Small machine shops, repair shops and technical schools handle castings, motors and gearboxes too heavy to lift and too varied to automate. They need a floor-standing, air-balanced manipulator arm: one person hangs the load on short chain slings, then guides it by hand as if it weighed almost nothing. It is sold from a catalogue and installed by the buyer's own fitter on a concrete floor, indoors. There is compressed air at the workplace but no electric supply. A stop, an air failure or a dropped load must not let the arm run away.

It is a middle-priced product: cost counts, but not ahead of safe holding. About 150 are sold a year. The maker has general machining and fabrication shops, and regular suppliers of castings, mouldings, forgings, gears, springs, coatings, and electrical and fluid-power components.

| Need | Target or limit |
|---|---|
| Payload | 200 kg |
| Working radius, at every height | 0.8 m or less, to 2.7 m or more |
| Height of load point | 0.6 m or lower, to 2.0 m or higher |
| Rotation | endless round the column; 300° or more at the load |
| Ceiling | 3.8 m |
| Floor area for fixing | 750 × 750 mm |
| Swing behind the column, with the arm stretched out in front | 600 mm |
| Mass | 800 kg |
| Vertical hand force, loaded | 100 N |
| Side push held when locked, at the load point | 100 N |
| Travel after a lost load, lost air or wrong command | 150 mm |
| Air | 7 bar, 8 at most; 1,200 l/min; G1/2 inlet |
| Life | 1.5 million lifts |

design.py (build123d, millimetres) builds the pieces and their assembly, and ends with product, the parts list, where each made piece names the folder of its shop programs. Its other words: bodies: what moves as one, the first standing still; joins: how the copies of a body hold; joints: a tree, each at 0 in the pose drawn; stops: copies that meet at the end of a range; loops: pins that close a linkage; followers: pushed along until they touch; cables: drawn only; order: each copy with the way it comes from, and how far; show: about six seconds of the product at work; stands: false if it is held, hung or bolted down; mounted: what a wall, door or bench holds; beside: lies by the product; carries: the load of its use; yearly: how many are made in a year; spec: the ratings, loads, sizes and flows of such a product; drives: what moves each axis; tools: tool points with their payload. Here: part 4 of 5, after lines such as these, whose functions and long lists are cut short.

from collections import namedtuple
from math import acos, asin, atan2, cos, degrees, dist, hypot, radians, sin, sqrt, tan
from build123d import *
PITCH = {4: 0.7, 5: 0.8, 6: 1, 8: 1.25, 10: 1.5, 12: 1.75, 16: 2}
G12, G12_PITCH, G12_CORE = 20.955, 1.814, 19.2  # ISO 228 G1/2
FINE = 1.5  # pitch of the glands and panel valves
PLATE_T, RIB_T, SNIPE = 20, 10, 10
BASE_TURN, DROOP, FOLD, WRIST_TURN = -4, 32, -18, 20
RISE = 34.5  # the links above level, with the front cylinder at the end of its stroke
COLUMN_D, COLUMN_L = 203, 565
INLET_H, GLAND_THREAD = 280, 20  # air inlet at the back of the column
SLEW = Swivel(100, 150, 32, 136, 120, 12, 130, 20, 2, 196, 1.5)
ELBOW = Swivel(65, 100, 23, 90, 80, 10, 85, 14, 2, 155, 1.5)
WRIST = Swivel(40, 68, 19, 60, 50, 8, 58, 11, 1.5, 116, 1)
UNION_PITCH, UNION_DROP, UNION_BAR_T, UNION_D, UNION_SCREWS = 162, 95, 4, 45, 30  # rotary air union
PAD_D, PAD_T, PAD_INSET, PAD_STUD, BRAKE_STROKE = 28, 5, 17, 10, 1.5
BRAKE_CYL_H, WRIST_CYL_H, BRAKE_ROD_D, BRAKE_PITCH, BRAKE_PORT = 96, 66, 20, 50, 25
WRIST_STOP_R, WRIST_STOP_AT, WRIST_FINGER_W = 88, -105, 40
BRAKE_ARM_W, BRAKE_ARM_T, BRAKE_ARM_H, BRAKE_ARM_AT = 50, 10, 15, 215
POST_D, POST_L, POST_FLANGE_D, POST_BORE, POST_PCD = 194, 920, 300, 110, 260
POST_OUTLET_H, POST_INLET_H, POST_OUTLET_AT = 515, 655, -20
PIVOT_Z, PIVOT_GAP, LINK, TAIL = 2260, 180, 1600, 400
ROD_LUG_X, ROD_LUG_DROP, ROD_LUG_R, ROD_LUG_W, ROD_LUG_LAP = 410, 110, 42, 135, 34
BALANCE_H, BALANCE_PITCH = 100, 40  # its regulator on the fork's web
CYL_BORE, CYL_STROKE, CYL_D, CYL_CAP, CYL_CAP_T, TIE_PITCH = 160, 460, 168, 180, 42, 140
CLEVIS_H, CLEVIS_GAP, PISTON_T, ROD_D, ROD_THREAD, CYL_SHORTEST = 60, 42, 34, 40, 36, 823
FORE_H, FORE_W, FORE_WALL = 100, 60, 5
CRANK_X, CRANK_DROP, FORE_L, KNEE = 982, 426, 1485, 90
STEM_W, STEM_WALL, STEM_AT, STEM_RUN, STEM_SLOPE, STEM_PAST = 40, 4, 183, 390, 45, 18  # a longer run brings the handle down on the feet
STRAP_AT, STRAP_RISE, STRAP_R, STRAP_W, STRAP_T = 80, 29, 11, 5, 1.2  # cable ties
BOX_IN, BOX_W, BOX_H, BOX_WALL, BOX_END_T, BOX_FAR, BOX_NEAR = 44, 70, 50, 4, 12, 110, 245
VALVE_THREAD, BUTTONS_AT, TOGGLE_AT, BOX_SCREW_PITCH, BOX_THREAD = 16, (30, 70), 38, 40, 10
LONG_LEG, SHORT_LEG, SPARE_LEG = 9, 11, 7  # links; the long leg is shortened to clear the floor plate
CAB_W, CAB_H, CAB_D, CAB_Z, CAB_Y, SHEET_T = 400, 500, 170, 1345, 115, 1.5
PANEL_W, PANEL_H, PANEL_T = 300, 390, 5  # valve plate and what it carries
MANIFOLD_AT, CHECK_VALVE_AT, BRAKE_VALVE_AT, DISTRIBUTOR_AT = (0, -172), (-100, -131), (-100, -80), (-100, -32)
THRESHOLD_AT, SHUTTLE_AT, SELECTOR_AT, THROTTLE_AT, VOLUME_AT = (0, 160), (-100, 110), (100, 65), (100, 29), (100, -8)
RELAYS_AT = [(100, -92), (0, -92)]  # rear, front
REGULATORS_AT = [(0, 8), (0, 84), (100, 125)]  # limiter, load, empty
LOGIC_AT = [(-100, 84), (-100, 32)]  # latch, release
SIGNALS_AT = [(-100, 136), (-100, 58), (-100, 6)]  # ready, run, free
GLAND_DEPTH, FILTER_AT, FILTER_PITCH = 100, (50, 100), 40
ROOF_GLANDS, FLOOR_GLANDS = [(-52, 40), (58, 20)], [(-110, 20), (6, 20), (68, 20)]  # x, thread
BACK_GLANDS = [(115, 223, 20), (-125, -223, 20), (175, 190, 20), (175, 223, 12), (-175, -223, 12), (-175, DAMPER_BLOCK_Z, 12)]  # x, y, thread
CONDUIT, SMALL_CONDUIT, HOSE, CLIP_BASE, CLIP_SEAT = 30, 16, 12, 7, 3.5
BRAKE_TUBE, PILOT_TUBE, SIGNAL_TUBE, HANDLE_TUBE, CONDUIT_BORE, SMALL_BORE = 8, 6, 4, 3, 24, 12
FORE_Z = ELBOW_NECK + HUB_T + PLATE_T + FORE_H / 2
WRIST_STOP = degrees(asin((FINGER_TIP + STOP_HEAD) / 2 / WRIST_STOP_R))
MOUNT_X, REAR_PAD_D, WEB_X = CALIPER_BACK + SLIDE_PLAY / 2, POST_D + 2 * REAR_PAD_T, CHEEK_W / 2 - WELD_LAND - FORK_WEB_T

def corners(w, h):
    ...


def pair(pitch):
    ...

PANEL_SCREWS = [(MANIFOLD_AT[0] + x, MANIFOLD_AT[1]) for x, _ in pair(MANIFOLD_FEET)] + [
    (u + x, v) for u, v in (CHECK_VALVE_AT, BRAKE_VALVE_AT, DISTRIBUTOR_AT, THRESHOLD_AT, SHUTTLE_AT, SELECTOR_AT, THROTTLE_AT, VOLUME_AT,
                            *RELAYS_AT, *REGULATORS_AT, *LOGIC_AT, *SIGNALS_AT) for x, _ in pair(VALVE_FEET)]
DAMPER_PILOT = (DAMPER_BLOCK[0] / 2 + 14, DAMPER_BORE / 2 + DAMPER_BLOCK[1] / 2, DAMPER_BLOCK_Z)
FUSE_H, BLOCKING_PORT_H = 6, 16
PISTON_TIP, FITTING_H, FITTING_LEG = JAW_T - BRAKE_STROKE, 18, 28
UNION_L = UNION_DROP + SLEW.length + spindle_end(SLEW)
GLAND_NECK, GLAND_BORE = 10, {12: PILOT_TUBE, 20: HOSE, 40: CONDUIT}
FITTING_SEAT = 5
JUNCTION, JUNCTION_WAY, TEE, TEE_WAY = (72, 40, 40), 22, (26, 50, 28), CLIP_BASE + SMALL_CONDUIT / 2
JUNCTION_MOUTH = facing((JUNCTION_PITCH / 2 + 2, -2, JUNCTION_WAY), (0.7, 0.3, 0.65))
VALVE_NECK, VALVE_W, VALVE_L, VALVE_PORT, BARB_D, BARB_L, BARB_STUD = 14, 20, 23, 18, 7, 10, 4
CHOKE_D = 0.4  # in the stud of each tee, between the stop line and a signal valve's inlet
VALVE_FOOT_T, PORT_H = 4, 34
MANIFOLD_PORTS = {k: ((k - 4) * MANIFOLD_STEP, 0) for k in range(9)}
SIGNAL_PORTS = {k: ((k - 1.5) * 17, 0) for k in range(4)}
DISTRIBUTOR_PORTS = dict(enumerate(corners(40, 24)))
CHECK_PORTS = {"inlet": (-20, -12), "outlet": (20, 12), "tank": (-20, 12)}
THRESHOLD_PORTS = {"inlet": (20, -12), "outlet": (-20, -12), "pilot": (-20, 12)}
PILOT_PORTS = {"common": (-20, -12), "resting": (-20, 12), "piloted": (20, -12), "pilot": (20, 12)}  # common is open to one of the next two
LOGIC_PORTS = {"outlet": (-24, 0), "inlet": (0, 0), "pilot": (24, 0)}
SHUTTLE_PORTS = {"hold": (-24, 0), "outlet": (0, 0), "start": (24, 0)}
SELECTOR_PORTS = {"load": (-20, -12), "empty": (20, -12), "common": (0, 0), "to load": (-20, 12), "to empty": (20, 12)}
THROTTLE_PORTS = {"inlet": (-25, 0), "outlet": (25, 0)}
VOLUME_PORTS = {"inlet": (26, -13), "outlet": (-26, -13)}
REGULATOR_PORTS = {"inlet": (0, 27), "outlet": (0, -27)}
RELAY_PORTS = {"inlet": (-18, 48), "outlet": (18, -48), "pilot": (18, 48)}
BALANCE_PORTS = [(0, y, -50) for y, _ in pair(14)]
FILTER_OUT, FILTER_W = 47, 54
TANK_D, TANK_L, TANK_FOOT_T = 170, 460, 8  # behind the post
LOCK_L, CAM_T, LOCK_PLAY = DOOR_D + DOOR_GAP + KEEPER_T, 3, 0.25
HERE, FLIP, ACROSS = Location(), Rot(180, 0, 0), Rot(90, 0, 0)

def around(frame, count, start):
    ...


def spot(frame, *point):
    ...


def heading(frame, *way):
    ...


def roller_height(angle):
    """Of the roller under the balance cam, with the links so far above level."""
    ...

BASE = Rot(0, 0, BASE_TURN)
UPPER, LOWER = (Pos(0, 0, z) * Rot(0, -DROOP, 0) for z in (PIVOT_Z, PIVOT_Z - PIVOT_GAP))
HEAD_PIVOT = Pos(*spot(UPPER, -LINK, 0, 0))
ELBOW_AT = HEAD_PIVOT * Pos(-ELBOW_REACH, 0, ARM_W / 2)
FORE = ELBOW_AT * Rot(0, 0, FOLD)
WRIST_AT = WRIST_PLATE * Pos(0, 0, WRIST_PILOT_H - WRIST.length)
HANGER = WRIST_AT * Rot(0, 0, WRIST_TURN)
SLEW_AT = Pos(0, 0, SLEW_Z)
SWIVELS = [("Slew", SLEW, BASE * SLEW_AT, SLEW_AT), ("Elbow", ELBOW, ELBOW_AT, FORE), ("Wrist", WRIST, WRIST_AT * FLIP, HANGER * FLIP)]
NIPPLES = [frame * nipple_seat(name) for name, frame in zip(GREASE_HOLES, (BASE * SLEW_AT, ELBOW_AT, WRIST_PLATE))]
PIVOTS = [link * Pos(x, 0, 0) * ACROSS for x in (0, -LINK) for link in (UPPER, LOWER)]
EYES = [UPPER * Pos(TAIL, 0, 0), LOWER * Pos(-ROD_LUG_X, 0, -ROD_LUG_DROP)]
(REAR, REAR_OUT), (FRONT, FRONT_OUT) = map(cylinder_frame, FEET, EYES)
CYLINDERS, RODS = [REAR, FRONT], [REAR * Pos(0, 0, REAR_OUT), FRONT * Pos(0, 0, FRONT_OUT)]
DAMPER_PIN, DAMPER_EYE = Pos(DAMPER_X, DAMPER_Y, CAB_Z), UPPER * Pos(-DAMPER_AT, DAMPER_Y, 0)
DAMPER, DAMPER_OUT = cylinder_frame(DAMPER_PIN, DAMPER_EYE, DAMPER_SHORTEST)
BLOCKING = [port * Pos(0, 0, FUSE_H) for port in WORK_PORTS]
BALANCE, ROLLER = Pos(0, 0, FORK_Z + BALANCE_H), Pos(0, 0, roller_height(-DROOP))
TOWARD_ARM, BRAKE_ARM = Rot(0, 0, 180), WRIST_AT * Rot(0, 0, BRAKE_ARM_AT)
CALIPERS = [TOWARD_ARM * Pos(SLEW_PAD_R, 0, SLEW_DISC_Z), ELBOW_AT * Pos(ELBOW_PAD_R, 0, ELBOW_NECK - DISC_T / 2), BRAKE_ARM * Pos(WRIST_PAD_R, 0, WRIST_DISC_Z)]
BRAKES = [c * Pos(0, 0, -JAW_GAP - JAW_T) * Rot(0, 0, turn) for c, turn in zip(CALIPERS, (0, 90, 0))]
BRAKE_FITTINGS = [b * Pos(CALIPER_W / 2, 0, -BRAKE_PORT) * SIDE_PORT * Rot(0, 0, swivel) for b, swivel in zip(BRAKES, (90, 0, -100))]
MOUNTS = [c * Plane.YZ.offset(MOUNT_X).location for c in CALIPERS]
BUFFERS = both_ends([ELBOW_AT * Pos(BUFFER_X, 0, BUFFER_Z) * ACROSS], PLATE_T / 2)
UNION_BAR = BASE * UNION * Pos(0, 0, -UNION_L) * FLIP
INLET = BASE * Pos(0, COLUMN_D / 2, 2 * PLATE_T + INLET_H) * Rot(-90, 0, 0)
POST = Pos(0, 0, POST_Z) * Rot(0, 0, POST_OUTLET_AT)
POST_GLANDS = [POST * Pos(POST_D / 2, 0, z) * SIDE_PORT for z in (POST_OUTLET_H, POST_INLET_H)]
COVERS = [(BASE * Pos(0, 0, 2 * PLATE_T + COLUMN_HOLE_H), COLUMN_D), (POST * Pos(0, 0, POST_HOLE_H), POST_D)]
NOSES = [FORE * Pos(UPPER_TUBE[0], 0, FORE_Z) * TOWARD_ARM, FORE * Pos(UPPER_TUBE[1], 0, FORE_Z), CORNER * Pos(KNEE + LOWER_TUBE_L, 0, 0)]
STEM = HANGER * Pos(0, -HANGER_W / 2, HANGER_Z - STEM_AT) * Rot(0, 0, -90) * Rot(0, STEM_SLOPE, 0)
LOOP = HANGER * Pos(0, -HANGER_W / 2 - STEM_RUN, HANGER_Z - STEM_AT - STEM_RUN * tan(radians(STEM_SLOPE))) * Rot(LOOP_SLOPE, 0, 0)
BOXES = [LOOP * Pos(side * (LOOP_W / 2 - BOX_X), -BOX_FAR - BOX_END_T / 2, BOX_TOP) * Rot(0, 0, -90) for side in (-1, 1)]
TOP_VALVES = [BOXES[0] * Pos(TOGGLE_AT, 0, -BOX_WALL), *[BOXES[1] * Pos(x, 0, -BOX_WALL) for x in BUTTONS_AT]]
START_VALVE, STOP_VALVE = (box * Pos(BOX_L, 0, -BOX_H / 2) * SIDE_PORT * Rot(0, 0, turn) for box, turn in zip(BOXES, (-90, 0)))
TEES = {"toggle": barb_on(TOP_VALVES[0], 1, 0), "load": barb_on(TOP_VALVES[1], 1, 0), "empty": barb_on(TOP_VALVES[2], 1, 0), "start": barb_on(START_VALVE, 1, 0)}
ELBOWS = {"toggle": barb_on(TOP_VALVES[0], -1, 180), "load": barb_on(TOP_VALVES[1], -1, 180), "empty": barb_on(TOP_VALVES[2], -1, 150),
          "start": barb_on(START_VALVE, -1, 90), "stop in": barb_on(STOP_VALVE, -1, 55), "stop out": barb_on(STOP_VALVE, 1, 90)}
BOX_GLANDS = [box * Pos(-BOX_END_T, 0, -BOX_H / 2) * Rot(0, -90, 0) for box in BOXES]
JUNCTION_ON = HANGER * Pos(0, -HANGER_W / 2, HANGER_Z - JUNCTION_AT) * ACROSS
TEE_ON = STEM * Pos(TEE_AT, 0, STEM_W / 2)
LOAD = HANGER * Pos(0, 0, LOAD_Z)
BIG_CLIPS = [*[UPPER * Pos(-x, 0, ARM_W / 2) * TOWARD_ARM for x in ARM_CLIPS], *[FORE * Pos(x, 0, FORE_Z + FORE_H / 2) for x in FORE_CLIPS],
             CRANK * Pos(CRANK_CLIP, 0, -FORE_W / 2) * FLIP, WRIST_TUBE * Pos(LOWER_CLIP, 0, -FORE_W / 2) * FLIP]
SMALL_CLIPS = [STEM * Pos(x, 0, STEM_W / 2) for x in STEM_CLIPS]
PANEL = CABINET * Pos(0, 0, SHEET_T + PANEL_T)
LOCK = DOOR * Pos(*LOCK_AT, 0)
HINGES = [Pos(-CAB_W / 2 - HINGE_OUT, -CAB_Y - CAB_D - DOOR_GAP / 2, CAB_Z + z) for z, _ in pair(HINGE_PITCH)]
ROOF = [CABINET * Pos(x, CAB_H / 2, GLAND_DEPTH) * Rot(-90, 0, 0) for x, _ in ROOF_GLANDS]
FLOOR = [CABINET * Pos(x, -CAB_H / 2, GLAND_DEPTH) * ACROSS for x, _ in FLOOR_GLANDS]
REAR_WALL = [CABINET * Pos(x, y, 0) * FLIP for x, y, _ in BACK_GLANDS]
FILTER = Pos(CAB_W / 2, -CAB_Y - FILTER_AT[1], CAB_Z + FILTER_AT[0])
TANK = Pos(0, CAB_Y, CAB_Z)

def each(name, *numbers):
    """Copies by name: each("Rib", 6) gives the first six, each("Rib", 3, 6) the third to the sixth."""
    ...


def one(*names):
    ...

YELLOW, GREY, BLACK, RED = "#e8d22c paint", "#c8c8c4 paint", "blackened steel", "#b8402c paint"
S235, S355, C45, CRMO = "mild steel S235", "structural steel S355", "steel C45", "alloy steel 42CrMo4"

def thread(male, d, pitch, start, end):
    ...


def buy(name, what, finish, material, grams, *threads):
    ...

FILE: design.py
buy("Union stator", "rotary air union G1/2", "aluminium", "aluminium", 230, *[thread(False, 5, PITCH[5], (x, y, -UNION_L), (x, y, 12 - UNION_L)) for x, y in pair(UNION_SCREWS)])
buy("Hose fitting", "push-in fitting G1/2, 12 mm", "nickel", "brass", 45, thread(True, G12, G12_PITCH, 0, -12))
buy("Air inlet", "bulkhead fitting G1/2 female, 12 mm push-in", "nickel", "brass", 110, thread(True, GLAND_THREAD, FINE, 0, -16), thread(False, G12, G12_PITCH, 24, 9))
for size in GLAND_BORE:
    buy(f"Gland M{size}", f"conduit gland M{size}x1.5", "black plastic", "PA6", size**2 / 60, thread(True, size, FINE, 0, -GLAND_NECK))
for name, size in (("Gland nut M12", 12), ("Gland nut M20", 20), ("Gland nut M40", 40), ("Lock nut", 20)):
    buy(name, f"thin locknut M{size}x1.5", "nickel", "brass", size * 0.4, thread(False, size, FINE, 0, 5))
buy("Conduit fitting", f"conduit fitting {SMALL_CONDUIT}, M16x1.5", "black plastic", "PA6", 6, thread(True, VALVE_THREAD, FINE, 0, -GLAND_NECK))
buy("Conduit clip", f"conduit clip {CONDUIT}", "black plastic", "PA6", 5)
buy("Small conduit clip", f"conduit clip {SMALL_CONDUIT}", "black plastic", "PA6", 3)
buy("Hose clip", f"conduit clip {HOSE}", "black plastic", "PA6", 2)
buy("Cable tie", "cable tie 200x5", "black plastic", "PA6", 1)
buy("Conduit junction", "conduit reducing junction 30 to 16", "black plastic", "PA6", 55)
buy("Conduit tee", "conduit tee 16", "black plastic", "PA6", 18)
for body, knob, what, finish in (("Toggle valve", "Toggle lever", "miniature 3/2 toggle air valve, neck M16x1.5, ports M5", "chrome"),
                                 ("Button valve", "Button", "miniature 3/2 push-button air valve, neck M16x1.5, ports M5", "black plastic"),
                                 ("Stop valve", "Stop button", "miniature 3/2 latching stop-button air valve, neck M16x1.5, ports M5, vents when pressed", "#7a211c plastic")):
    buy(body, what, "aluminium", "aluminium", 30, thread(True, VALVE_THREAD, FINE, 0, VALVE_NECK),
        *[thread(False, 5, PITCH[5], (0, side * VALVE_W / 2, -VALVE_PORT), (0, side * (VALVE_W / 2 - BARB_STUD - 2), -VALVE_PORT)) for side in (-1, 1)])
    buy(knob, what, finish, "steel", 4)
for kind, choke in (("elbow", ""), ("tee", f", {CHOKE_D} mm choke in the stud")):
    buy(f"Barb {kind}", f"swivel barb {kind} M5 for 3 mm tube{choke}", "nickel", "brass", 3, thread(True, 5, PITCH[5], 0, -BARB_STUD))
# In the cabinet each port has a push-in fitting of its tube's size, drawn as one with its valve
buy("Manifold", "air manifold, 9 push-in ports", "aluminium", "aluminium", 320)
buy("Distributor", "air distributor, 4 push-in ports, 8 mm in, 12 mm out", "aluminium", "aluminium", 110)
buy("Signal distributor", "air distributor G1/8, 4 push-in ports, spare one plugged", "aluminium", "aluminium", 60)
buy("Check valve", "check valve G1/4 with two outlets", "aluminium", "aluminium", 140)
buy("Threshold valve", "3/2 pressure sequence valve G1/8 with pilot port, opens at 6 bar, vents under 5.5", "aluminium", "aluminium", 190)
for name in ("Load limiter", "Load regulator", "Empty regulator"):
    buy(name, f"precision air regulator G1/8, relieving, lockable, to {2 if name == 'Empty regulator' else 8} bar", "#8f9396 paint", "aluminium", 160)
buy("Selector valve", "3/2 double-piloted air valve G1/8 with detent, any port as inlet", "aluminium", "aluminium", 170)
buy("Ramp throttle", "dual one-way needle throttle G1/8, filling and venting set apart, lockable", "aluminium", "aluminium", 70)
buy("Pilot volume", "air volume 0.1 litre, 10 bar, two ports", "aluminium", "aluminium", 180)
buy("Relay valve", "air-piloted precision relay regulator G1/2, relieving", "#8f9396 paint", "aluminium", 720)
buy("Pilot valve", "3/2 air-piloted poppet valve G3/8, any port as inlet, spring return", "aluminium", "aluminium", 210)
buy("Logic valve", "3/2 air-piloted valve G1/8, normally closed, spring return", "aluminium", "aluminium", 80)
buy("Shuttle valve", "shuttle valve G1/8", "aluminium", "aluminium", 60)
CAM_REGULATOR = "roller-plunger precision air regulator G1/8, 0.4 bar a mm, 5 stroke, with bracket"
buy("Balance regulator", CAM_REGULATOR, "#8f9396 paint", "aluminium", 520, *[thread(False, 6, PITCH[6], (WEB_X, y, 0), (WEB_X - 14, y, 0)) for y, _ in pair(BALANCE_PITCH)])
buy("Balance plunger", CAM_REGULATOR, "steel", "steel", 40)
FILTER_UNIT = "filter regulator G1/2, 40 micron, with lock-out valve and gauge"
buy("Filter regulator", FILTER_UNIT, "#d2d0cc paint", "aluminium", 820, *[thread(False, 6, PITCH[6], (0, y, 0), (14, y, 0)) for y, _ in pair(FILTER_PITCH)])
buy("Gauge", FILTER_UNIT, "black plastic", "steel", 60)
buy("Reservoir", "air reservoir 9 litres, 10 bar, with drain tap", YELLOW, "steel", 6800)
buy("Hinge pin half", "weld-on hinge 60 with grooved pin", GREY, S235, 32)
buy("Hinge socket half", "weld-on hinge 60 with grooved pin", GREY, S235, 24)
DOOR_LOCK = "quarter-turn cabinet lock with swing handle"
buy("Lock housing", DOOR_LOCK, "#aab4ae steel", "zinc", 90, thread(True, GLAND_THREAD, FINE, 0, LOCK_PLAY - LOCK_L))
buy("Lock handle", DOOR_LOCK, "chrome", "zinc", 40, thread(False, 4, PITCH[4], 0.2 - LOCK_L - CAM_T, 8 - LOCK_L))
buy("Lock cam", "lock cam 35, square 7", "zinc steel", "steel", 15)
SLING = "chain sling 6 mm grade 80, 1.12 t, with latch hook"
for name, finish, grams in (("Long master link", BLACK, 820), ("Short master link", BLACK, 270), ("Coupling link", RED, 70), ("Hook", RED, 280),
                            ("Long sling chain", BLACK, 14 * LONG_LEG), ("Short sling chain", BLACK, 14 * SHORT_LEG), ("Spare chain", BLACK, 14 * SPARE_LEG)):
    buy(name, SLING, finish, "alloy steel", grams)
SLINGS = [[f"{name} master link-1", f"Coupling link-{k}", f"{name} sling chain-1", f"Hook-{k}"] for k, name in enumerate(("Long", "Short"), 1)]
SPARE_SLING = ["Spare chain-1", "Hook-3"]


# ---------------------------------------------------------------- weldments (MAG; TIG on the cabinet and the control boxes)
def weld(first, *others):
    return [[a, b, "weld"] for a in ([first] if isinstance(first, str) else first) for b in others]


def press(firsts, seconds):
    return [[a, b, "press"] for a, b in zip(firsts, seconds)]


joins = [
    *weld("Column tube-1", "Foot plate-1", "Column flange-1"), *weld(each("Foot gusset", 4), "Column tube-1", "Foot plate-1"),
    *weld(each("Column rib", 6), "Column tube-1", "Column flange-1"),
    *weld("Slew housing-1", "Column flange-2"), *weld(each("Housing rib", 6), "Slew housing-1", "Column flange-2"),
    *weld("Slew spindle-1", "Spindle flange-1"),
    *weld("Post tube-1", "Post flange-1", "Post flange-2", *each("Rail", 4), *one("Front bar", "Front rib", "Rear pad")), *weld("Rear pad-1", "Rear plate-1", "Rear web-1"),
    *weld(each("Post rib", 6), "Post tube-1", "Post flange-2"), *weld("Centring ring-1", "Post flange-2"),
    *weld("Front bar-1", "Cylinder lug-2", *one("Post flange", "Front rib", "Slew brake mount")), *weld("Rear plate-1", "Rear web-1", "Cylinder lug-1"),
    *weld(each("Fork cheek", 2), "Post flange-3", "Fork bridge-1", "Fork web-1"), *weld("Fork web-1", "Post flange-3"),
    *weld("Upper link tube-1", "End block-1", "End block-3"), *weld(one("Tail plate", "Long tail plate"), "Upper link tube-1", "End block-1"),
    *weld("Long tail plate-1", "Link stud-1"), *weld("Damper web-1", "Post tube-1", "Foot stud-1"), *weld(each("Damper saddle", 2), "Post tube-1", "Damper web-1"),
    *weld("Lower link tube-1", "End block-2", "End block-4", *each("Lug plate", 2)), *weld("End block-2", "Balance cam-1"),
    *weld(each("Elbow cheek", 2), "Elbow housing-1", "Elbow tie-1"), *weld("Elbow tie-1", "Elbow horn-1"),
    *weld("Forearm tube-1", "Elbow plate-1", "Forearm flange-1", *each("Nose cap", 2)),
    *weld("Crank tube-1", "Crank flange-1", "Knee tube-1"), *weld("Wrist tube-1", "Knee tube-1", "Wrist plate-1", "Nose cap-3"),
    *weld(each("Knee plate", 2), "Crank tube-1", "Wrist tube-1"),
    *weld("Wrist brake arm-1", *one("Wrist housing", "Wrist brake mount", "Wrist finger")),
    *weld("Hanger tube-1", *one("Tool flange", "Hanger foot", "Handle stem")), *weld("Hanger foot-1", *each("Load lug", 2)),
    *weld("Handle stem-1", "Handle loop-1", "Stem cap-1"),
    *weld("Brake box-1", *each("Box end", 2)), *weld("Load box-1", *each("Box end", 3, 4)),
    *weld("Cabinet-1", "Keeper-1", *each("Hinge pin half", 2)), *weld("Door-1", *each("Hinge socket half", 2)),
    *press(each("Pivot bearing outer ring", 8), [f"End block-{k // 2 + 1}" for k in range(8)]), *press(each("Lug bush", 2), each("Cylinder lug", 2)),
    *press(each("Guide bush", 3), each("Caliper", 3)), *press(each("Pivot bush", 4), 2 * ["Fork cheek-2"] + 2 * ["Elbow cheek-2"]),
    *press(each("Post dowel", 2), 2 * ["Post flange-2"]), *press(each("Joint dowel", 2), 2 * ["Forearm flange-1"]),
    *[[f"Hinge clip-{k}", f"Hinge pin half-{k}", "snap"] for k in (1, 2)], *[[tie, "Handle loop-1", "tie"] for tie in each("Cable tie", 2)],
    *[join for name, *_ in SWIVELS for join in press([*each(f"{name} bearing cup", 2), f"{name} seal-1", f"{name} bearing cone-1"], [f"{name} housing-1"] * 3 + [f"{name} spindle-1"])],
    *[[a, b, "linked"] for sling in (*SLINGS, SPARE_SLING) for a, b in zip(sling, sling[1:])],
]


# ---------------------------------------------------------------- what moves as one
def pivot(k):
    ends = (2 * k - 1, 2 * k)
    return [*[f"{name}-{k}" for name in ("Pivot pin", "Pivot bush", "Inner spacer", "Outer spacer")],
            *[c for name in ("Pivot bearing inner ring", "Pivot cap", "Pivot screw") for c in each(name, *ends)]]


def rod_pin(k):
    return [f"Cylinder pin-{k}", *each("Cylinder pin cap", 2 * k - 1, 2 * k), *each("Cylinder pin screw", 2 * k - 1, 2 * k), *(each("Eye spacer", 2 * k - 1, 2 * k) if k < 3 else [])]


def cylinder(k):
    return [f"Cylinder {part}-{k}" for part in ("foot", "barrel", "head")] + each("Cushion screw", 2 * k - 1, 2 * k) + [
        c for part in ("rod", "nut") for c in each(f"Cylinder tie {part}", 4 * k - 3, 4 * k)]


Brake = namedtuple("Brake", "name on cylinder piston screws stages")
BRAKE_UNITS = [Brake("slew", "head", "Brake cylinder-1", "Brake piston-1", each("Brake screw", 4), 3),
               Brake("elbow", "elbow head", "Brake cylinder-2", "Brake piston-2", each("Brake screw", 5, 8), 3),
               Brake("wrist", "forearm", "Wrist brake cylinder-1", "Wrist brake piston-1", each("Wrist brake screw", 4), 2)]


def floating(k, unit):
    return [*[f"{part}-{k}" for part in ("Caliper", "Anvil", "Guide bush", "Brake fitting", "Brake pad")], unit.cylinder, *unit.screws,
            *each("Shoulder screw", 2 * k - 1, 2 * k), *each("Caliper screw", 2 * k - 1, 2 * k)]


def nut_end(name):
    """The wrist's locknut lies under a closed plate; the others lie in the open, on a sealing ring."""
    return [f"{name} bearing cone-2", *([] if name == "Wrist" else [f"{name} shield-1"]), f"{name} locknut-1"]


def turning(name):
    return [f"{name} spindle-1", f"{name} bearing cone-1", *nut_end(name)]


def standing(name):
    return [f"{name} housing-1", f"{name} seal-1", *each(f"{name} bearing cup", 2)]


VALVES = [*one("Manifold", "Check valve", "Threshold valve", "Load limiter", "Load regulator", "Empty regulator", "Selector valve", "Ramp throttle", "Pilot volume",
               "Pilot valve", "Distributor", "Shuttle valve"), *each("Relay valve", 2), *each("Logic valve", 2), *each("Signal distributor", 3)]
VALVE_SCREWS = each("Screw M4", 10, 9 + len(PANEL_SCREWS))
bodies = {
    "base": ["Floor plate-1"],
    "head": [*turning("Slew"), *pivot(1), *pivot(2), *VALVES, *VALVE_SCREWS,
             *one("Spindle flange", "Union rotor", "Hose fitting", "Post tube", "Post cover", "Centring ring", "Front bar", "Front rib", "Rear pad", "Rear plate", "Rear web",
                  "Slew brake mount", "Fork bridge", "Fork web", "Balance regulator", "Cabinet", "Keeper", "Valve plate", "Gland M40", "Gland nut M40",
                  "Filter regulator", "Gauge", "Reservoir", "Damper web", "Foot stud"), *each("Damper saddle", 2), "Cylinder pin cap-9", "Cylinder pin screw-9",
             *each("Post flange", 3), *each("Post rib", 6), *each("Post dowel", 2), *each("Spindle bolt", 6), *each("Flange bolt", 6), *each("Flange nut", 7, 12),
             *each("Cover screw", 3, 4), *each("Cylinder lug", 2), *each("Lug bush", 2), *each("Regulator screw", 2),
             *each("Rail", 4), *each("Fork cheek", 2), *each("Hinge pin half", 2), *each("Hinge clip", 2), *each("Screw M8", 8), *each("Gland M20", 9),
             *each("Gland nut M20", 7), *each("Gland M12", 3), *each("Gland nut M12", 3), *each("Filter screw", 2)],
    "balance plunger": ["Balance plunger-1"],
    "upper link": ["Upper link tube-1", "End block-1", "End block-3", *each("Pivot bearing outer ring", 2), *each("Pivot bearing outer ring", 5, 6),
                   *one("Tail plate", "Long tail plate", "Link stud"), "Cylinder pin cap-10", "Cylinder pin screw-10",
                   *rod_pin(1), *each("Conduit clip", 3), *each("Hose clip", 2), *each("Clip screw", 3), *each("Clip screw", 9, 10)],
    "lower link": ["Lower link tube-1", "End block-2", "End block-4", "Balance cam-1", *each("Lug plate", 2), *each("Pivot bearing outer ring", 3, 4), *each("Pivot bearing outer ring", 7, 8), *rod_pin(2)],
    "elbow head": [*standing("Elbow"), *pivot(3), *pivot(4), *each("Elbow cheek", 2), *one("Elbow tie", "Elbow horn"), *each("Elbow buffer", 2), "Grease nipple-2"],
    "forearm": [*turning("Elbow"), *standing("Wrist"), *each("Joint dowel", 2), "Grease nipple-3",
                *one("Elbow disc", "Elbow plate", "Forearm tube", "Forearm flange", "Crank flange", "Crank tube", "Knee tube", "Wrist tube", "Wrist plate",
                     "Wrist brake arm", "Wrist brake mount", "Wrist finger"),
                *each("Disc screw", 4), *each("Nose cap", 3), *each("Knee plate", 2), *each("Screw M10", 12), *each("Wrist screw", 4), *each("Conduit clip", 4, 8), *each("Clip screw", 4, 8)],
    "hanger": [*turning("Wrist"), *one("Stop screw", "Stop valve", "Stop button"), *each("Barb tee", 4), *each("Barb elbow", 6), *each("Cable tie", 2),
               *one("Wrist disc", "Tool flange", "Hanger tube", "Hanger foot", "Load sleeve", "Load bolt", "Load nut", "Handle stem", "Stem cap", "Handle loop", "Brake box",
                    "Load box", "Toggle valve", "Toggle lever", "Conduit junction", "Conduit tee"),
               *each("Tool screw", 4), *each("Load lug", 2), *each("Box end", 4), *each("Clamp cap", 4), *each("Clamp screw", 8), *each("Box floor", 2), *each("Screw M4", 8),
               *each("Button valve", 3), *each("Button", 3), *each("Panel nut", 3), *each("Conduit fitting", 2), *each("Screw M5", 3, 4), *each("Small conduit clip", 2), *each("Clip screw", 11, 13)],
    "long sling": SLINGS[0], "short sling": SLINGS[1],
    "rear cylinder": [*cylinder(1), *rod_pin(3), "Air fuse-1", "Blocking valve-1", "Silencer-1", "Rod guard-1", *each("Guard screw", 2)],
    "front cylinder": [*cylinder(2), *rod_pin(4), "Air fuse-2", "Blocking valve-2", "Silencer-2"],
    **{f"{side} rod": [f"Piston rod-{k}", f"Rod eye-{k}", f"Rod lock ring-{k}"] for k, side in enumerate(("rear", "front"), 1)},
    "damper": ["Damper barrel-1"], "damper rod": ["Damper rod-1"],
    **{f"{unit.name} caliper": floating(k, unit) for k, unit in enumerate(BRAKE_UNITS, 1)},
    **{f"{unit.name} brake piston": [unit.piston, f"Brake pad-{k + 3}"] for k, unit in enumerate(BRAKE_UNITS, 1)},
    "door": [*one("Door", "Lock housing", "Lock nut"), *each("Hinge socket half", 2)],
    "lock": [*one("Lock handle", "Lock cam", "Lock washer"), "Screw M4-9"],
}


# ---------------------------------------------------------------- joints
def joint(name, on, moves, frame, axis, kind="hinge", **more):
    return {"name": name, "type": kind, "on": on, "moves": moves, "at": spot(frame), "axis": heading(frame, *axis), **more}


X, Y, Z = (1, 0, 0), (0, 1, 0), (0, 0, 1)
WRIST_AHEAD = BRAKE_ARM_AT - WRIST_TURN - WRIST_STOP_AT
WRIST_RANGE = [round(WRIST_AHEAD - 360 + WRIST_STOP, 2), round(WRIST_AHEAD - WRIST_STOP, 2)]
PLUNGER_RISE = round(roller_height(RISE) - roller_height(-DROOP), 2)
ELBOW_RANGE = [-360 - 2 * FOLD, 0]

joints = [
    # Slew, elbow and wrist are pushed by hand; their disc brakes hold them only while applied
    joint("slew", "base", "head", SLEW_AT, Z, holds_by="hand"),  # endless, on the rotary union
    joint("lift", "head", "upper link", UPPER, Y, range=[0, DROOP + RISE]),
    joint("lower pivot", "head", "lower link", LOWER, Y),
    joint("head pivot", "upper link", "elbow head", HEAD_PIVOT, Y),
    joint("elbow", "elbow head", "forearm", ELBOW_AT, Z, range=ELBOW_RANGE, holds_by="hand", after={"wrist": 260}),
    joint("wrist", "forearm", "hanger", WRIST_AT, Z, range=WRIST_RANGE, holds_by="hand", after={"elbow": -120}),
    joint("rear swing", "head", "rear cylinder", REAR, Y), joint("rear stroke", "rear cylinder", "rear rod", REAR, Z, "slide"),
    joint("front swing", "head", "front cylinder", FRONT, Y), joint("front stroke", "front cylinder", "front rod", FRONT, Z, "slide"),
    joint("damper swing", "head", "damper", DAMPER, Y), joint("damper stroke", "damper", "damper rod", DAMPER, Z, "slide"),
    joint("balance plunger", "head", "balance plunger", ROLLER, Z, "slide", range=[0, PLUNGER_RISE]),
    # Each caliper floats under the air's thrust, and falls back until its upper pad rests on the disc
    *[joint(f"{unit.name} float", unit.on, f"{unit.name} caliper", frame, Y, "slide", range=[0, BRAKE_STROKE], holds_by="load") for unit, frame in zip(BRAKE_UNITS, MOUNTS)],
    *[joint(f"{unit.name} brake", f"{unit.name} caliper", f"{unit.name} brake piston", frame, Z, "slide", range=[0, BRAKE_STROKE]) for unit, frame in zip(BRAKE_UNITS, BRAKES)],
    *[joint(f"{name} sling", "hanger", f"{name} sling", LOAD, X, slack=True, holds_by="load") for name in ("long", "short")],
    joint("door", "head", "door", HINGES[0], Z, range=[-205, 0], holds_by="hand", after={"lock": 90, "elbow": -90}),
    joint("lock", "door", "lock", LOCK, Z, range=[0, 90], holds_by="hand"),
]
loops = [{"between": pair_of, "at": spot(frame), "axis": Y}
         for pair_of, frame in ((["lower link", "elbow head"], PIVOTS[3]), (["rear rod", "upper link"], EYES[0]), (["front rod", "lower link"], EYES[1]),
                                (["damper rod", "upper link"], DAMPER_EYE))]
followers = [{"joint": "balance plunger", "between": ["Balance plunger-1", "Balance cam-1"], "toward": 1}]
stops = [{"joint": "elbow", "at": end, "between": ["Forearm tube-1", f"Elbow buffer-{k}"]} for end, k in zip(ELBOW_RANGE, (2, 1))]
stops += [{"joint": "wrist", "at": end, "between": ["Stop screw-1", "Wrist finger-1"]} for end in WRIST_RANGE]
stops += [{"joint": f"{unit.name} {name}", "at": end, "between": [f"Brake pad-{pad}", f"{unit.name.title()} disc-1"]}
          for k, unit in enumerate(BRAKE_UNITS, 1) for name, end, pad in (("float", 0, k), ("float", BRAKE_STROKE, k + 3), ("brake", BRAKE_STROKE, k + 3))]

# The front cylinder carries most of the arm. Its lever grows as the links rise, so the balance cam takes its pressure from 2.9 bar at the bottom
#   through ARM_AIR level to 2.1 bar at the top. The rear one pulls on its rod side; its lever shrinks as the load's does, and it carries the rest:
#   0.87 bar empty, 5.05 bar with 200 kg. The hand then feels 40 N at most over the stroke, before seal friction.
# The damper moves 0.19 mm for each mm of the hook. Arm and rated load with no air at all put 19 kN on it; it stops a lost load's rebound in 30 mm.
# The lift is rated with the links level, where the load asks most, at the load limiter's setting. The brake cylinders lose SPRING to their springs.
RATED_AIR, MOST_AIR, LIMIT_AIR, ARM_AIR, SPRING = 0.7, 0.8, 0.65, 0.24, 150  # MPa, N
PUSH, PULL, BRAKE_AREA, BRAKE_ROD_AREA = (3.1416 / 4 * d2 for d2 in (CYL_BORE**2, CYL_BORE**2 - ROD_D**2, BRAKE_PITCH**2, BRAKE_ROD_D**2))
LIFT = round((PULL * LIMIT_AIR * TAIL + PUSH * ARM_AIR * ROD_LUG_X) / 1000, -2)


def bite(stages, air):
    return round((stages * BRAKE_AREA - (stages - 1) * BRAKE_ROD_AREA) * air - SPRING, -2)


drives = [
    {"joint": "lift", "by": ["Cylinder barrel-1", "Piston rod-1"], "rated": LIFT, "peak": LIFT, "speed": 15, "brake": True},
    *[{"joint": f"{unit.name} brake", "by": [unit.cylinder, unit.piston], "rated": bite(unit.stages, RATED_AIR), "peak": bite(unit.stages, MOST_AIR), "speed": 20}
      for unit in BRAKE_UNITS],
]


# ---------------------------------------------------------------- order of assembly
def put(copies, frame=HERE, way=Z, travel=120):
    return {"put": [copies] if isinstance(copies, str) else copies, "from": heading(frame, *way), "travel": travel}


def group(name, first, *steps):
    return {"group": name, "steps": [{"put": [first] if isinstance(first, str) else first}, *steps]}


def radially(copies, frame, start, travel=80):
    return [put(c, p, X, travel) for c, p in zip(copies, around(frame, len(copies), start))]


def each_in(copies, frames, travel=60, way=Z):
    return [put(c, frame, way, travel) for c, frame in zip(copies, frames)]


def led_in(copy, *moves):
    """Moves as (frame, way, length), from the piece's place outward."""
    return {"put": [copy] if isinstance(copy, str) else copy, "path": [[round(v * length, 3) for v in heading(frame, *way)] for frame, way, length in moves]}


def from_beside(copies, frame, start, way, lift):
    """Fasteners on a circle that come in level, and then go home along their axes."""
    return [led_in(c, (p, way, lift), (p, X, 150)) for c, p in zip(copies, around(frame, len(copies), start))]


BACK, FORWARD, BELOW = (-1, 0, 0), (0, -1, 0), (0, 0, -1)


def swivel_steps(name, s, frame, *spindle_steps):
    """Cups, cone and seal into the housing, the seal pressed flush; the spindle is pressed through them while a sleeve backs the cone from the far end."""
    spindle = [group(f"{name} spindle", f"{name} spindle-1", *spindle_steps)] if spindle_steps else []
    return [*spindle, put(f"{name} bearing cup-1", frame), put(f"{name} bearing cup-2", frame, BELOW), put(f"{name} bearing cone-1", frame), put(f"{name} seal-1", frame),
            put(f"@{name} spindle" if spindle else f"{name} spindle-1", frame, Z, s.length + 80),
            *[put(part, frame, BELOW) for part in nut_end(name)]]


def anvil_steps(k):
    c = CALIPERS[k - 1]
    return [group(f"anvil {k}", f"Anvil-{k}", put(f"Brake pad-{k}", c, BELOW, 30)), put(f"@anvil {k}", c, Z, 40), put(each("Caliper screw", 2 * k - 1, 2 * k), c, Z, 40)]


def caliper_steps(k, way, travel, *on_the_bench):
    c, unit = CALIPERS[k - 1], BRAKE_UNITS[k - 1]
    return [group(f"caliper {k}", f"Caliper-{k}", put(f"Guide bush-{k}", c, Z, 50), put([unit.cylinder, unit.piston], c, BELOW, 40),
                  put(unit.screws, c, BELOW, 120), put(f"Brake fitting-{k}", BRAKE_FITTINGS[k - 1], Z, 30), put(f"Brake pad-{k + 3}", c, Z, 50), *on_the_bench),
            put(f"@caliper {k}", c, way, travel), put(each("Shoulder screw", 2 * k - 1, 2 * k), c, X, 30)]


def bearing_steps(k):
    near, far = ([f"Pivot bearing {ring} ring-{n}" for ring in ("inner", "outer")] for n in (2 * k - 1, 2 * k))
    return [put(far, way=Y), put(f"Inner spacer-{k}", way=FORWARD), put(near, way=FORWARD)]


def pin_steps(shaft, cap, fastener, k):
    return [put(f"{shaft}-{k}", way=FORWARD, travel=190), *[put(f"{name}-{n}", way=way, travel=40) for name in (cap, fastener) for n, way in ((2 * k - 1, FORWARD), (2 * k, Y))]]


def pivot_steps(k):
    return [put(f"Pivot bush-{k}", way=Y, travel=50), put(f"Outer spacer-{k}", way=FORWARD, travel=50), *pin_steps("Pivot pin", "Pivot cap", "Pivot screw", k)]


def rod_pin_steps(k):
    spacers = [put(each("Eye spacer", 2 * k - 1, 2 * k), (UPPER, LOWER)[k - 1], (X, BACK)[k - 1])] if k < 3 else []
    return spacers + pin_steps("Cylinder pin", "Cylinder pin cap", "Cylinder pin screw", k)


def cylinder_group(k):
    return group(f"cylinder {k}", [*cylinder(k), f"Piston rod-{k}"], put(f"Rod lock ring-{k}", CYLINDERS[k - 1]), put(f"Rod eye-{k}", CYLINDERS[k - 1]),
                 put([f"Air fuse-{k}", f"Silencer-{k}"], CYLINDERS[k - 1], X, 30), put(f"Blocking valve-{k}", CYLINDERS[k - 1], X, 30))


def cover_steps(k, cover):
    return [put(cover, COVERS[k - 1][0], Y, 30), put(each("Cover screw", 2 * k - 1, 2 * k), COVERS[k - 1][0], Y, 20)]


def valve_group(name, frame, unit, *barbs):
    return group(name, unit, *[put(barb, frame, way, 20) for barb, way in zip(barbs, (Y, FORWARD))])


def box_group(k, shell, in_the_end, tops, nuts):
    box, near, far = BOXES[k - 1], f"Box end-{(1, 4)[k - 1]}", f"Box end-{(2, 3)[k - 1]}"
    inward = led_in(in_the_end, (box, BACK, 21), (box, BELOW, 60))
    return group(f"box {k}", shell, put(near, box, X, 30), put(far, box, BACK, 30), inward, *[put(t, box, BELOW, 90) for t in tops], put(nuts, box, Z, 40),
                 put(f"Conduit fitting-{k}", box, BACK, 30), put(f"Box floor-{k}", box, BELOW, 40), put(each("Screw M4", 4 * k - 3, 4 * k), box, BELOW, 20))


order = [
    {"put": each("Anchor", 8)}, put("Floor plate-1"), put(each("Anchor washer", 8)), put(each("Anchor nut", 8)),
    group("column", "Foot plate-1", put("Column tube-1"), *radially(each("Foot gusset", 4), BASE, 45, 250), put("Column flange-1"), *radially(each("Column rib", 6), BASE, 30),
          put("Air inlet-1", INLET)),
    put("@column"), put(each("Jacking screw", 4)), put(each("Foot washer", 8)), put(each("Foot screw", 8)),
    group("slew unit", "Slew housing-1", put("Column flange-2", way=BELOW), *radially(each("Housing rib", 6), BASE, 30), put("Slew disc-1"), put(each("Slew disc screw", 6)),
          *swivel_steps("Slew", SLEW, SLEW_AT, put("Spindle flange-1"), put("Hose fitting-1")),
          put(["Union rotor-1", "Union stator-1"], way=BELOW), put(each("Union post", 2), way=BELOW), put("Union bar-1", way=BELOW),
          put(each("Union post screw", 2) + each("Screw M5", 2), way=BELOW)),
    put("@slew unit", travel=160), *from_beside(each("Column bolt", 6), BASE, 0, Z, 65), *from_beside(each("Flange nut", 6), BASE, 0, BELOW, 30),
    group("post head", "Post flange-2", put("Centring ring-1")),
    group("post", "Post flange-1", put("Post tube-1"), put("@post head"), *radially(each("Post rib", 6), HERE, 0), put("Front bar-1", way=BACK), put("Front rib-1"),
          put("Rear pad-1", way=X), put("Rear plate-1", way=X), put("Rear web-1", way=X), put(each("Cylinder lug", 2)), put("Slew brake mount-1", way=BELOW),
          put(each("Rail", 2), way=FORWARD), put(each("Rail", 3, 4), way=Y), put("Damper web-1", way=Y), put(each("Damper saddle", 2), way=BACK), put("Foot stud-1", way=Y),
          put(each("Lug bush", 2), way=FORWARD), put(each("Post dowel", 2)), put(each("Gland M20", 8, 9), POST_GLANDS[0])),
    put("@post"), *from_beside(each("Spindle bolt", 6), HERE, 30, Z, 70),
    *cover_steps(1, "Column cover-1"), *cover_steps(2, "Post cover-1"), *caliper_steps(1, Y, 250, *anvil_steps(1)),
    group("fork", "Post flange-3", put(each("Fork cheek", 2)), put("Fork web-1", way=X), put("Fork bridge-1"),
          put(["Balance regulator-1", "Balance plunger-1"], way=BACK, travel=200), put(each("Regulator screw", 2), way=X, travel=40)),
    put("@fork"), put(each("Flange bolt", 6)), *from_beside(each("Flange nut", 7, 12), HERE, 30, BELOW, 30),
    cylinder_group(2), put("@cylinder 2", way=BACK, travel=300), *rod_pin_steps(4),
    group("lower link", "Lower link tube-1", put("End block-2", LOWER, X), put("End block-4", LOWER, BACK), put("Lug plate-1", way=FORWARD), put("Lug plate-2", way=Y),
          put("Balance cam-1", LOWER, BELOW), *bearing_steps(2), *bearing_steps(4)),
    led_in("@lower link", (HERE, Z, 25), (LOWER, BACK, 600)), *pivot_steps(2), *rod_pin_steps(2),
    group("upper link", "Upper link tube-1", put("End block-1", UPPER, X), put("End block-3", UPPER, BACK), put("Tail plate-1", way=FORWARD), put("Long tail plate-1", way=Y),
          put("Link stud-1", way=Y), *bearing_steps(1), *bearing_steps(3), put(each("Conduit clip", 3), UPPER), put(each("Clip screw", 3), UPPER),
          put(each("Hose clip", 2), UPPER), put(each("Clip screw", 9, 10), UPPER)),
    put("@upper link", UPPER, BACK, 700), *pivot_steps(1),
    put(["Damper barrel-1", "Damper rod-1"], way=Y), *[put(each(name, 9, 10), way=Y, travel=40) for name in ("Cylinder pin cap", "Cylinder pin screw")],
    cylinder_group(1), put("@cylinder 1", way=X, travel=300), *rod_pin_steps(3), *rod_pin_steps(1), put("Rod guard-1", way=Y), put(each("Guard screw", 2), way=Y),
    group("elbow head", "Elbow housing-1", put("Elbow cheek-1", way=FORWARD), put("Elbow cheek-2", way=Y), put("Elbow tie-1", way=X), put("Elbow horn-1", way=X),
          *swivel_steps("Elbow", ELBOW, ELBOW_AT, put("Elbow disc-1", way=BELOW, travel=220), put(each("Disc screw", 4), way=BELOW)),
          *caliper_steps(2, BELOW, 280), *anvil_steps(2), *each_in(each("Elbow buffer", 2), BUFFERS)),
    put("@elbow head", way=BACK, travel=200), *pivot_steps(3), *pivot_steps(4),
    group("forearm", "Forearm tube-1", put(["Elbow plate-1", "Forearm flange-1"], way=BELOW), *each_in(each("Nose cap", 2), NOSES, way=X),
          put(each("Joint dowel", 2), way=BELOW), put(each("Conduit clip", 4, 6)), put(each("Clip screw", 4, 6))),
    put("@forearm"), put(each("Screw M10", 6)),
    group("crank", "Knee tube-1", put("Crank tube-1"), put("Wrist tube-1", FORE, X), put("Crank flange-1"), put("Wrist plate-1", way=BELOW), put("Nose cap-3", FORE, X),
          put("Knee plate-1", FORE, FORWARD), put("Knee plate-2", FORE, Y)),
    put("@crank", way=BELOW), put(each("Screw M10", 7, 12), way=BELOW, travel=60), put(each("Conduit clip", 7, 8), FORE, Y), put(each("Clip screw", 7, 8), FORE, Y),
    group("wrist", "Wrist housing-1", put("Wrist brake arm-1", BRAKE_ARM, X), put(["Wrist brake mount-1", "Wrist finger-1"], way=BELOW), put(each("Wrist screw", 4), way=BELOW, travel=40),
          *swivel_steps("Wrist", WRIST, WRIST_AT * FLIP)),
    put("@wrist", way=BELOW, travel=60),
    group("wrist disc", "Wrist disc-1", put("Stop screw-1")), put("@wrist disc", way=BELOW, travel=60), *caliper_steps(3, Y, 200, *anvil_steps(3)),
    valve_group("toggle", TOP_VALVES[0], ["Toggle valve-1", "Toggle lever-1"], "Barb tee-1", "Barb elbow-1"),
    *[valve_group(f"button {k}", frame, [f"Button valve-{k}", f"Button-{k}"], f"Barb tee-{k + 1}", f"Barb elbow-{k + 1}") for k, frame in enumerate((*TOP_VALVES[1:], START_VALVE), 1)],
    valve_group("stop button", STOP_VALVE, ["Stop valve-1", "Stop button-1"], "Barb elbow-6", "Barb elbow-5"),
    box_group(1, "Brake box-1", "@button 3", ["@toggle"], ["Panel nut-1"]),
    box_group(2, "Load box-1", "@stop button", ["@button 2", "@button 1"], each("Panel nut", 2, 3)),
    group("hanger", "Hanger tube-1", put("Tool flange-1"), put("Hanger foot-1", way=BELOW), put(each("Load lug", 2), way=BELOW), put("Handle stem-1", HANGER, FORWARD),
          put("Stem cap-1", STEM, X), put("Handle loop-1", STEM, X, 60), put("@box 1", LOOP, BELOW, 60), put("@box 2", LOOP, BELOW, 60), put(each("Clamp cap", 4), LOOP),
          put(each("Clamp screw", 8), LOOP), put(["Conduit tee-1", *each("Small conduit clip", 2)], STEM), put(each("Clip screw", 11, 13), STEM),
          {"put": each("Cable tie", 2), "in_place": "tied"}),
    put("@hanger", way=BELOW, travel=25), put(each("Tool screw", 4), way=BELOW, travel=420), put("Conduit junction-1", JUNCTION_ON), put(each("Screw M5", 3, 4), JUNCTION_ON),
    group("slings", "Load sleeve-1", put(SLINGS[0], HANGER, X, 60), put(SLINGS[1], HANGER, BACK, 60)),
    put("@slings", HANGER, Y, 120), put("Load bolt-1", HANGER, BACK), put("Load nut-1", HANGER, X, 40),
    put("Reservoir-1", way=Y), put(each("Screw M8", 5, 8), way=Y),
    group("cabinet", "Cabinet-1", put("Keeper-1", way=FORWARD), put(each("Hinge pin half", 2), way=BACK), group("valve plate", "Valve plate-1", put(VALVES, PANEL), put(VALVE_SCREWS, PANEL)),
          put("@valve plate", PANEL, Z, 200), put(["Gland M40-1", "Gland M20-1"]), put(["Gland nut M40-1", "Gland nut M20-1"], way=BELOW, travel=15),
          put(each("Gland M20", 2, 4), way=BELOW), put(each("Gland nut M20", 2, 4), travel=15),
          put(each("Gland M20", 5, 7) + each("Gland M12", 3), way=Y), put(each("Gland nut M20", 5, 7) + each("Gland nut M12", 3), PANEL, Z, 200),
          put(["Filter regulator-1", "Gauge-1"], way=X), put(each("Filter screw", 2), way=BACK, travel=20)),
    put("@cabinet", way=X, travel=500), put(each("Screw M8", 4), PANEL, Z, 40),
    group("door", "Door-1", put(each("Hinge socket half", 2), way=BACK), put(["Lock housing-1", "Lock handle-1"], LOCK),
          *[put(c, LOCK, BELOW, 40) for c in ("Lock nut-1", "Lock cam-1", "Lock washer-1", "Screw M4-9")]),
    led_in("@door", (HERE, Z, 40), (HERE, FORWARD, 45), (HERE, Z, 600)), put(each("Hinge clip", 2), way=BACK, travel=15),
    *each_in(each("Grease nipple", 3), NIPPLES, 20),
    put(SPARE_SLING),
]


# ---------------------------------------------------------------- air lines
def via(body, frame, point=(0, 0, 0), way=None):
    return [body, spot(frame, *point), way and heading(frame, *way)]


def hanging_free(body, *points, frame=HERE):
    return [via(body, frame, p) for p in points]


def clipped(body, clips, d):
    return [via(body, clip, (0, 0, CLIP_BASE + d / 2), X) for clip in clips]


def out_of(body, gland, inside=12, outside=20):
    return [via(body, gland, (0, 0, z), Z) for z in (-inside, outside)]


def bent(body, frame, r, *points):
    """Straight from corner to corner, with bends of radius r."""
    corners_at = [Vector(p) for p in points]
    ways = [(b - a).normalized() for a, b in zip(corners_at, corners_at[1:])]
    run = [(corners_at[0], ways[0])]
    for corner, before, after in zip(corners_at[1:], ways, ways[1:]):
        half = radians(before.get_angle(after)) / 2
        if half < 0.001:
            continue
        middle = corner + (after - before).normalized() * (r / cos(half) - r)
        run += [(corner - before * r * tan(half), before), (middle, before + after), (corner + after * r * tan(half), after)]
    return [via(body, frame, tuple(p), tuple(way)) for p, way in (*run, (corners_at[-1], ways[-1]))]


def line(d, *points, finish="black rubber"):
    """A point without a heading takes it from the circle through its neighbours."""
    places = [Vector(p) for _, p, _ in points]
    for k, point in enumerate(points):
        if not point[2]:
            before, after = places[k] - places[k - 1], places[k + 1] - places[k]
            point[2] = [round(v, 4) for v in (before / before.length**2 + after / after.length**2).normalized()]
    return {"d": d, "finish": finish, "through": list(points)}


def ports(centre, places):
    return {name: (centre[0] + u, centre[1] + v, PORT_H) for name, (u, v) in places.items()}


def arch(d, start, end, height):
    return bent("head", PANEL, 3.9 * d, start, (*start[:2], height), (*end[:2], height), end)


def to_wall(d, start, x, side, height, short=0, aside=0):
    """From a port to a gland in the cabinet's roof (1) or floor (-1)."""
    level, wall = GLAND_DEPTH - SHEET_T - PANEL_T + aside, side * (CAB_H / 2 - short)
    return bent("head", PANEL, 3.9 * d, start, (*start[:2], height), (x, wall - side * (3 * d + short), level), (x, wall, level))


def to_back(d, start, k, height, aside=0):
    x, y, _ = BACK_GLANDS[k]
    return arch(d, start, (x + aside, y, -PANEL_T), height) + [via("head", REAR_WALL[k], (aside, 0, 20), Z)]


def to_balance(start, side, height):
    """Out of the cabinet's back, into the post and up it to the balance regulator; two tubes run side by side."""
    y = side * (SIGNAL_TUBE / 2 + 0.2)
    return line(SIGNAL_TUBE, *to_back(SIGNAL_TUBE, start, 2, height, y), *bent("head", POST, 30, (POST_D / 2 + 40, y, POST_INLET_H), (0, y, POST_INLET_H), (0, y, POST_L)),
                via("head", BALANCE, BALANCE_PORTS[side > 0], Z), finish=BLUE)


def box_line(box, start, *rest):
    """From corner to corner in a control box; at its ends a barb is (fitting, side, straight length), and a lane of the conduit fitting its number."""
    def corners_of(end):
        if isinstance(end, int):
            y, z = corners(LANE_PITCH, LANE_PITCH)[end]
            return [(x, y, z - BOX_H / 2) for x in (-BOX_END_T - FITTING_SEAT, 1)]
        fitting, side, length = end
        return [tuple(spot(box.inverse() * fitting, side * x, 0, BARB_D / 2)) for x in (BARB_L, BARB_L + length)]

    return line(HANDLE_TUBE, *bent("hanger", box, 3.4 * HANDLE_TUBE, *corners_of(start), *rest[:-1], *corners_of(rest[-1])[::-1]), finish=BLUE)


def brake_port(k):
    return via(f"{BRAKE_UNITS[k].name} caliper", BRAKE_FITTINGS[k], (FITTING_LEG, 0, FITTING_H), BACK)


BLUE, ELBOW_LOOP_D, LANE_PITCH, BUNDLE_R = "#2f6fc0 plastic", 230, 4.4, 9
ELBOW_LOOP = FORE * Pos(70, ELBOW_LOOP_D / 2, FORE_Z + FORE_H / 2 + CLIP_BASE + CONDUIT / 2)
MANIFOLD, CHECK_VALVE, THRESHOLD = ports(MANIFOLD_AT, MANIFOLD_PORTS), ports(CHECK_VALVE_AT, CHECK_PORTS), ports(THRESHOLD_AT, THRESHOLD_PORTS)
LIMITER, LOADED, EMPTY = (ports(centre, REGULATOR_PORTS) for centre in REGULATORS_AT)
SELECTOR, THROTTLE, VOLUME = ports(SELECTOR_AT, SELECTOR_PORTS), ports(THROTTLE_AT, THROTTLE_PORTS), ports(VOLUME_AT, VOLUME_PORTS)
REAR_RELAY, FRONT_RELAY = (ports(centre, RELAY_PORTS) for centre in RELAYS_AT)
BRAKE_VALVE, TO_BRAKES, SHUTTLE = ports(BRAKE_VALVE_AT, PILOT_PORTS), ports(DISTRIBUTOR_AT, DISTRIBUTOR_PORTS), ports(SHUTTLE_AT, SHUTTLE_PORTS)
LATCH, RELEASE = (ports(centre, LOGIC_PORTS) for centre in LOGIC_AT)
READY, RUN, FREE = (ports(centre, SIGNAL_PORTS) for centre in SIGNALS_AT)
BEHIND_CRANK, LOWER_RUN, MAIN_X = FORE_W / 2 + CLIP_BASE + CONDUIT / 2, FORE_Z - CRANK_DROP, ROOF_GLANDS[0][0]

# There are no electrics. Supply: plant air, 7 bar (8 at most), 1200 l/min, at the G1/2 inlet of the column, through the rotary union and the
#   filter regulator to the manifold. The lock-out valve vents all of that. Only the brakes lie behind the check valve, with the reservoir and
#   nothing that bleeds; the reservoir's tap and the bleed buttons of the blocking valves let the rest out for service.
# Front cylinder: the balance regulator under the cam pilots the front relay.
# Rear cylinder: two set pressures. The empty regulator floats the bare hook; the load regulator, behind the locked limiter (6.5 bar), is set to
#   the part's weight. The load and empty buttons throw the selector, which stays where it is put. It pilots the rear relay through the ramp
#   throttle and the pilot volume, at 1.7 bar/s at most (900 l/min, under the air fuse): at any height 200 kg is taken up in 3.5 s and set down in 5.
#   The chosen regulator feeds the pilot all the time, so a seep is made up. The hand moves the load, and the relay alone passes the air for that.
# Ready: the handle's supply passes the stop button, in the end of the load box, and comes back to pilot the threshold valve. Its outlet, "ready",
#   holds both blocking valves open. A stop, a supply under 5.5 bar, a cut tube or the lock-out vents it in the cabinet, and shuts the cylinders in.
#   The toggle and the three buttons draw on this stop line through chokes, so that filling a signal tube doesn't drop the threshold valve.
# Run: the start button, in the end of the brake box, opens the latch (the first logic valve), which passes "ready" and holds itself through the
#   shuttle. It drops with "ready" and stays so: when the air is back, the relays restore the balance with the arm still locked, until Start.
# Free: the toggle opens the second logic valve, which passes "run" to the brake valve and the damper. Without "free" all four axes are locked.
# Runaway: over 0.5 m/s at the hook (a lost load, the wrong button, a burst hose) the damper shuts by its own flow, and holds until the arm is
#   in balance again and is pushed back. An air fuse in each working port keeps the air in if its hose bursts.
# The main conduit (24 bore) holds the wrist brake's 12 mm hose and six 3 mm tubes: supply, stop line, start, toggle, load and empty. These six go on
#   down the stem, and four enter each box. Tubes aren't drawn inside the conduits, and the wrist brake's hose is drawn as a branch
cables = [
    # main conduit: cabinet, over the fork, along the upper link, round the elbow, along the forearm, round the wrist
    line(CONDUIT, *out_of("head", ROOF[0], 12, 40), *hanging_free("head", (-40, -205, 1750), (-5, -180, 1875), (72, -160, 1990), (146, -150, 2150), (121, -150, 2262), (14, -155, 2320)),
         *hanging_free("upper link", (-165, -122, 2255)), *clipped("upper link", BIG_CLIPS[:3], CONDUIT),
         *hanging_free("upper link", (-1185, 48, 1640)),
         *[via(body, ELBOW_LOOP * Rot(0, 0, turn), (ELBOW_LOOP_D / 2, 0, 0), Y) for body, turn in (("elbow head", 90), ("elbow head", 135), ("elbow head", 180), ("elbow head", 225), ("forearm", 270))],
         *clipped("forearm", BIG_CLIPS[3:6], CONDUIT),
         via("forearm", FORE, (880, 28, 180), (0.92, 0.38, -0.08)), via("forearm", FORE, (966, 68, 142)), via("forearm", FORE, (1000, 83, 55), (0, -0.05, -1)), *clipped("forearm", BIG_CLIPS[6:7], CONDUIT),
         *bent("forearm", FORE, 125, (CRANK_X, BEHIND_CRANK, -120), (CRANK_X, BEHIND_CRANK, LOWER_RUN), (CRANK_X + 200, BEHIND_CRANK, LOWER_RUN)),
         *clipped("forearm", BIG_CLIPS[7:], CONDUIT), *hanging_free("forearm", (-115, -412, 1136), (-42, -500, 1080)),
         *hanging_free("hanger", (-30, -618, 985), (-62, -622, 865)), *[via("hanger", JUNCTION_ON * JUNCTION_MOUTH, (0, 0, z), BELOW) for z in (15, 0)]),
    line(SMALL_CONDUIT, via("hanger", STEM, (-19, 0, STEM_W / 2 + CLIP_BASE + SMALL_CONDUIT / 2), X), *clipped("hanger", [*SMALL_CLIPS, TEE_ON * Pos(-TEE[0] / 2, 0, 0)], SMALL_CONDUIT)),
    *[line(SMALL_CONDUIT, via("hanger", TEE_ON, (0, side * TEE[1] / 2, TEE_WAY), (0, side, 0)), via("hanger", LOOP, (side * STRAP_AT, 0, STRAP_RISE)),
           *[via("hanger", fitting, (0, 0, z), BELOW) for z in (15, FITTING_SEAT)]) for side, fitting in zip((-1, 1), BOX_GLANDS)],
    # brake box: the stop line feeds toggle and start button and goes on to the cabinet; their two signals
    *[box_line(BOXES[0], *way) for way in (
        (3, (TEES["toggle"], -1, 6)), ((TEES["toggle"], 1, 8), (85, 23, -38.5), (TEES["start"], -1, 13)), (0, (20, -8, -38.5), (60, -23, -38.5), (TEES["start"], 1, 13)),
        (1, (ELBOWS["toggle"], 1, 6)), (2, (20, 2, -33), (60, 0, -33), (ELBOWS["start"], 1, 8)))],
    # load box: the supply to the stop button, the stop line past both buttons and over to the brake box; their two signals
    *[box_line(BOXES[1], *way) for way in (
        (2, (25, 0, -40), (60, -13.5, -41), (ELBOWS["stop in"], 1, 18)), ((ELBOWS["stop out"], 1, 3), (TEES["empty"], 1, 3)),
        ((TEES["empty"], -1, 6), (TEES["load"], 1, 6)), (3, (TEES["load"], -1, 5)), (1, (ELBOWS["load"], 1, 5)), (0, (26, -13.5, -33), (ELBOWS["empty"], 1, 12)))],
    # supply: inlet to union, spindle to filter regulator, filter regulator to manifold, check valve to reservoir
    line(HOSE, *bent("base", BASE * Pos(0, 0, 2 * PLATE_T + INLET_H), 60, (0, COLUMN_D / 2, 0), (0, 0, 0), (0, 0, spot(UNION_BAR)[2] - 2 * PLATE_T - INLET_H)), finish=BLUE),
    line(HOSE, *bent("head", POST, 60, (0, 0, 5), (0, 0, POST_OUTLET_H), (POST_D, 0, POST_OUTLET_H)), via("head", FILTER, (FILTER_OUT, 80, 0), FORWARD),
         via("head", FILTER, (FILTER_OUT, FILTER_W / 2, 0), FORWARD)),
    line(HOSE, *to_wall(HOSE, MANIFOLD[7], FLOOR_GLANDS[2][0], -1, 65), *out_of("head", FLOOR[2])[1:], *hanging_free("head", (100, -220, 995), (195, -230, 956), (296, -240, 1030), (296, -248, 1170)),
         via("head", FILTER, (FILTER_OUT + 14, -FILTER_W / 2 - 11, -40), Z)),
    line(HOSE, *to_back(HOSE, CHECK_VALVE["tank"], 1, 85), *hanging_free("head", (-135, 40, 1100), (-120, 135, 1050), (-80, 180, 1030), (-42, 200, 1052)), via("head", TANK, (-30, TANK_D / 2 + TANK_FOOT_T, -TANK_L / 2 - 15), Z)),
    # to the cylinders, the pilots of their blocking valves, the damper's pilot and the balance regulator
    line(HOSE, *to_wall(HOSE, REAR_RELAY["outlet"], ROOF_GLANDS[1][0], 1, 135), *out_of("head", ROOF[1])[1:],
         *hanging_free("head", (85, -190, 1755), (170, -135, 1866), (296, -90, 1906), (387, -50, 1904), (434, -12, 1877)), via("rear cylinder", BLOCKING[0], (0, 30, BLOCKING_PORT_H), FORWARD)),
    line(HOSE, *to_wall(HOSE, FRONT_RELAY["outlet"], FLOOR_GLANDS[1][0], -1, 110), *out_of("head", FLOOR[1])[1:], *hanging_free("head", (-35, -190, 1008), (-135, -135, 1003)),
         via("front cylinder", BLOCKING[1], (0, 30, BLOCKING_PORT_H), FORWARD)),
    line(PILOT_TUBE, *to_back(PILOT_TUBE, READY[2], 3, 65), *hanging_free("head", (195, 40, 1565), (300, 125, 1575)), *hanging_free("rear cylinder", (410, 100, 1660)),
         via("rear cylinder", BLOCKING[0], (0, -22, BLOCKING_PORT_H), Y)),
    line(PILOT_TUBE, *to_back(PILOT_TUBE, READY[0], 4, 75), *hanging_free("head", (-172, 30, 1115), (-172, 80, 1065)), via("front cylinder", BLOCKING[1], (0, -22, BLOCKING_PORT_H), Y)),
    line(PILOT_TUBE, *to_back(PILOT_TUBE, FREE[0], 5, 65), *hanging_free("head", (-160, 40, 1450), (-140, 135, 1445)), *hanging_free("damper", (-170, 182, 1460)),
         via("damper", DAMPER, DAMPER_PILOT, BACK)),
    to_balance(MANIFOLD[8], -1, 80), to_balance(FRONT_RELAY["pilot"], 1, 85),
    # to the slew and elbow brakes; the wrist brake's hose leaves the main conduit
    line(HOSE, *to_wall(HOSE, TO_BRAKES[0], FLOOR_GLANDS[0][0], -1, 95), *out_of("head", FLOOR[0])[1:],
         *hanging_free("head", (-115, -222, 870), (-135, -205, 780), (-190, -160, 752), (-232, -90, 752)), brake_port(0)),
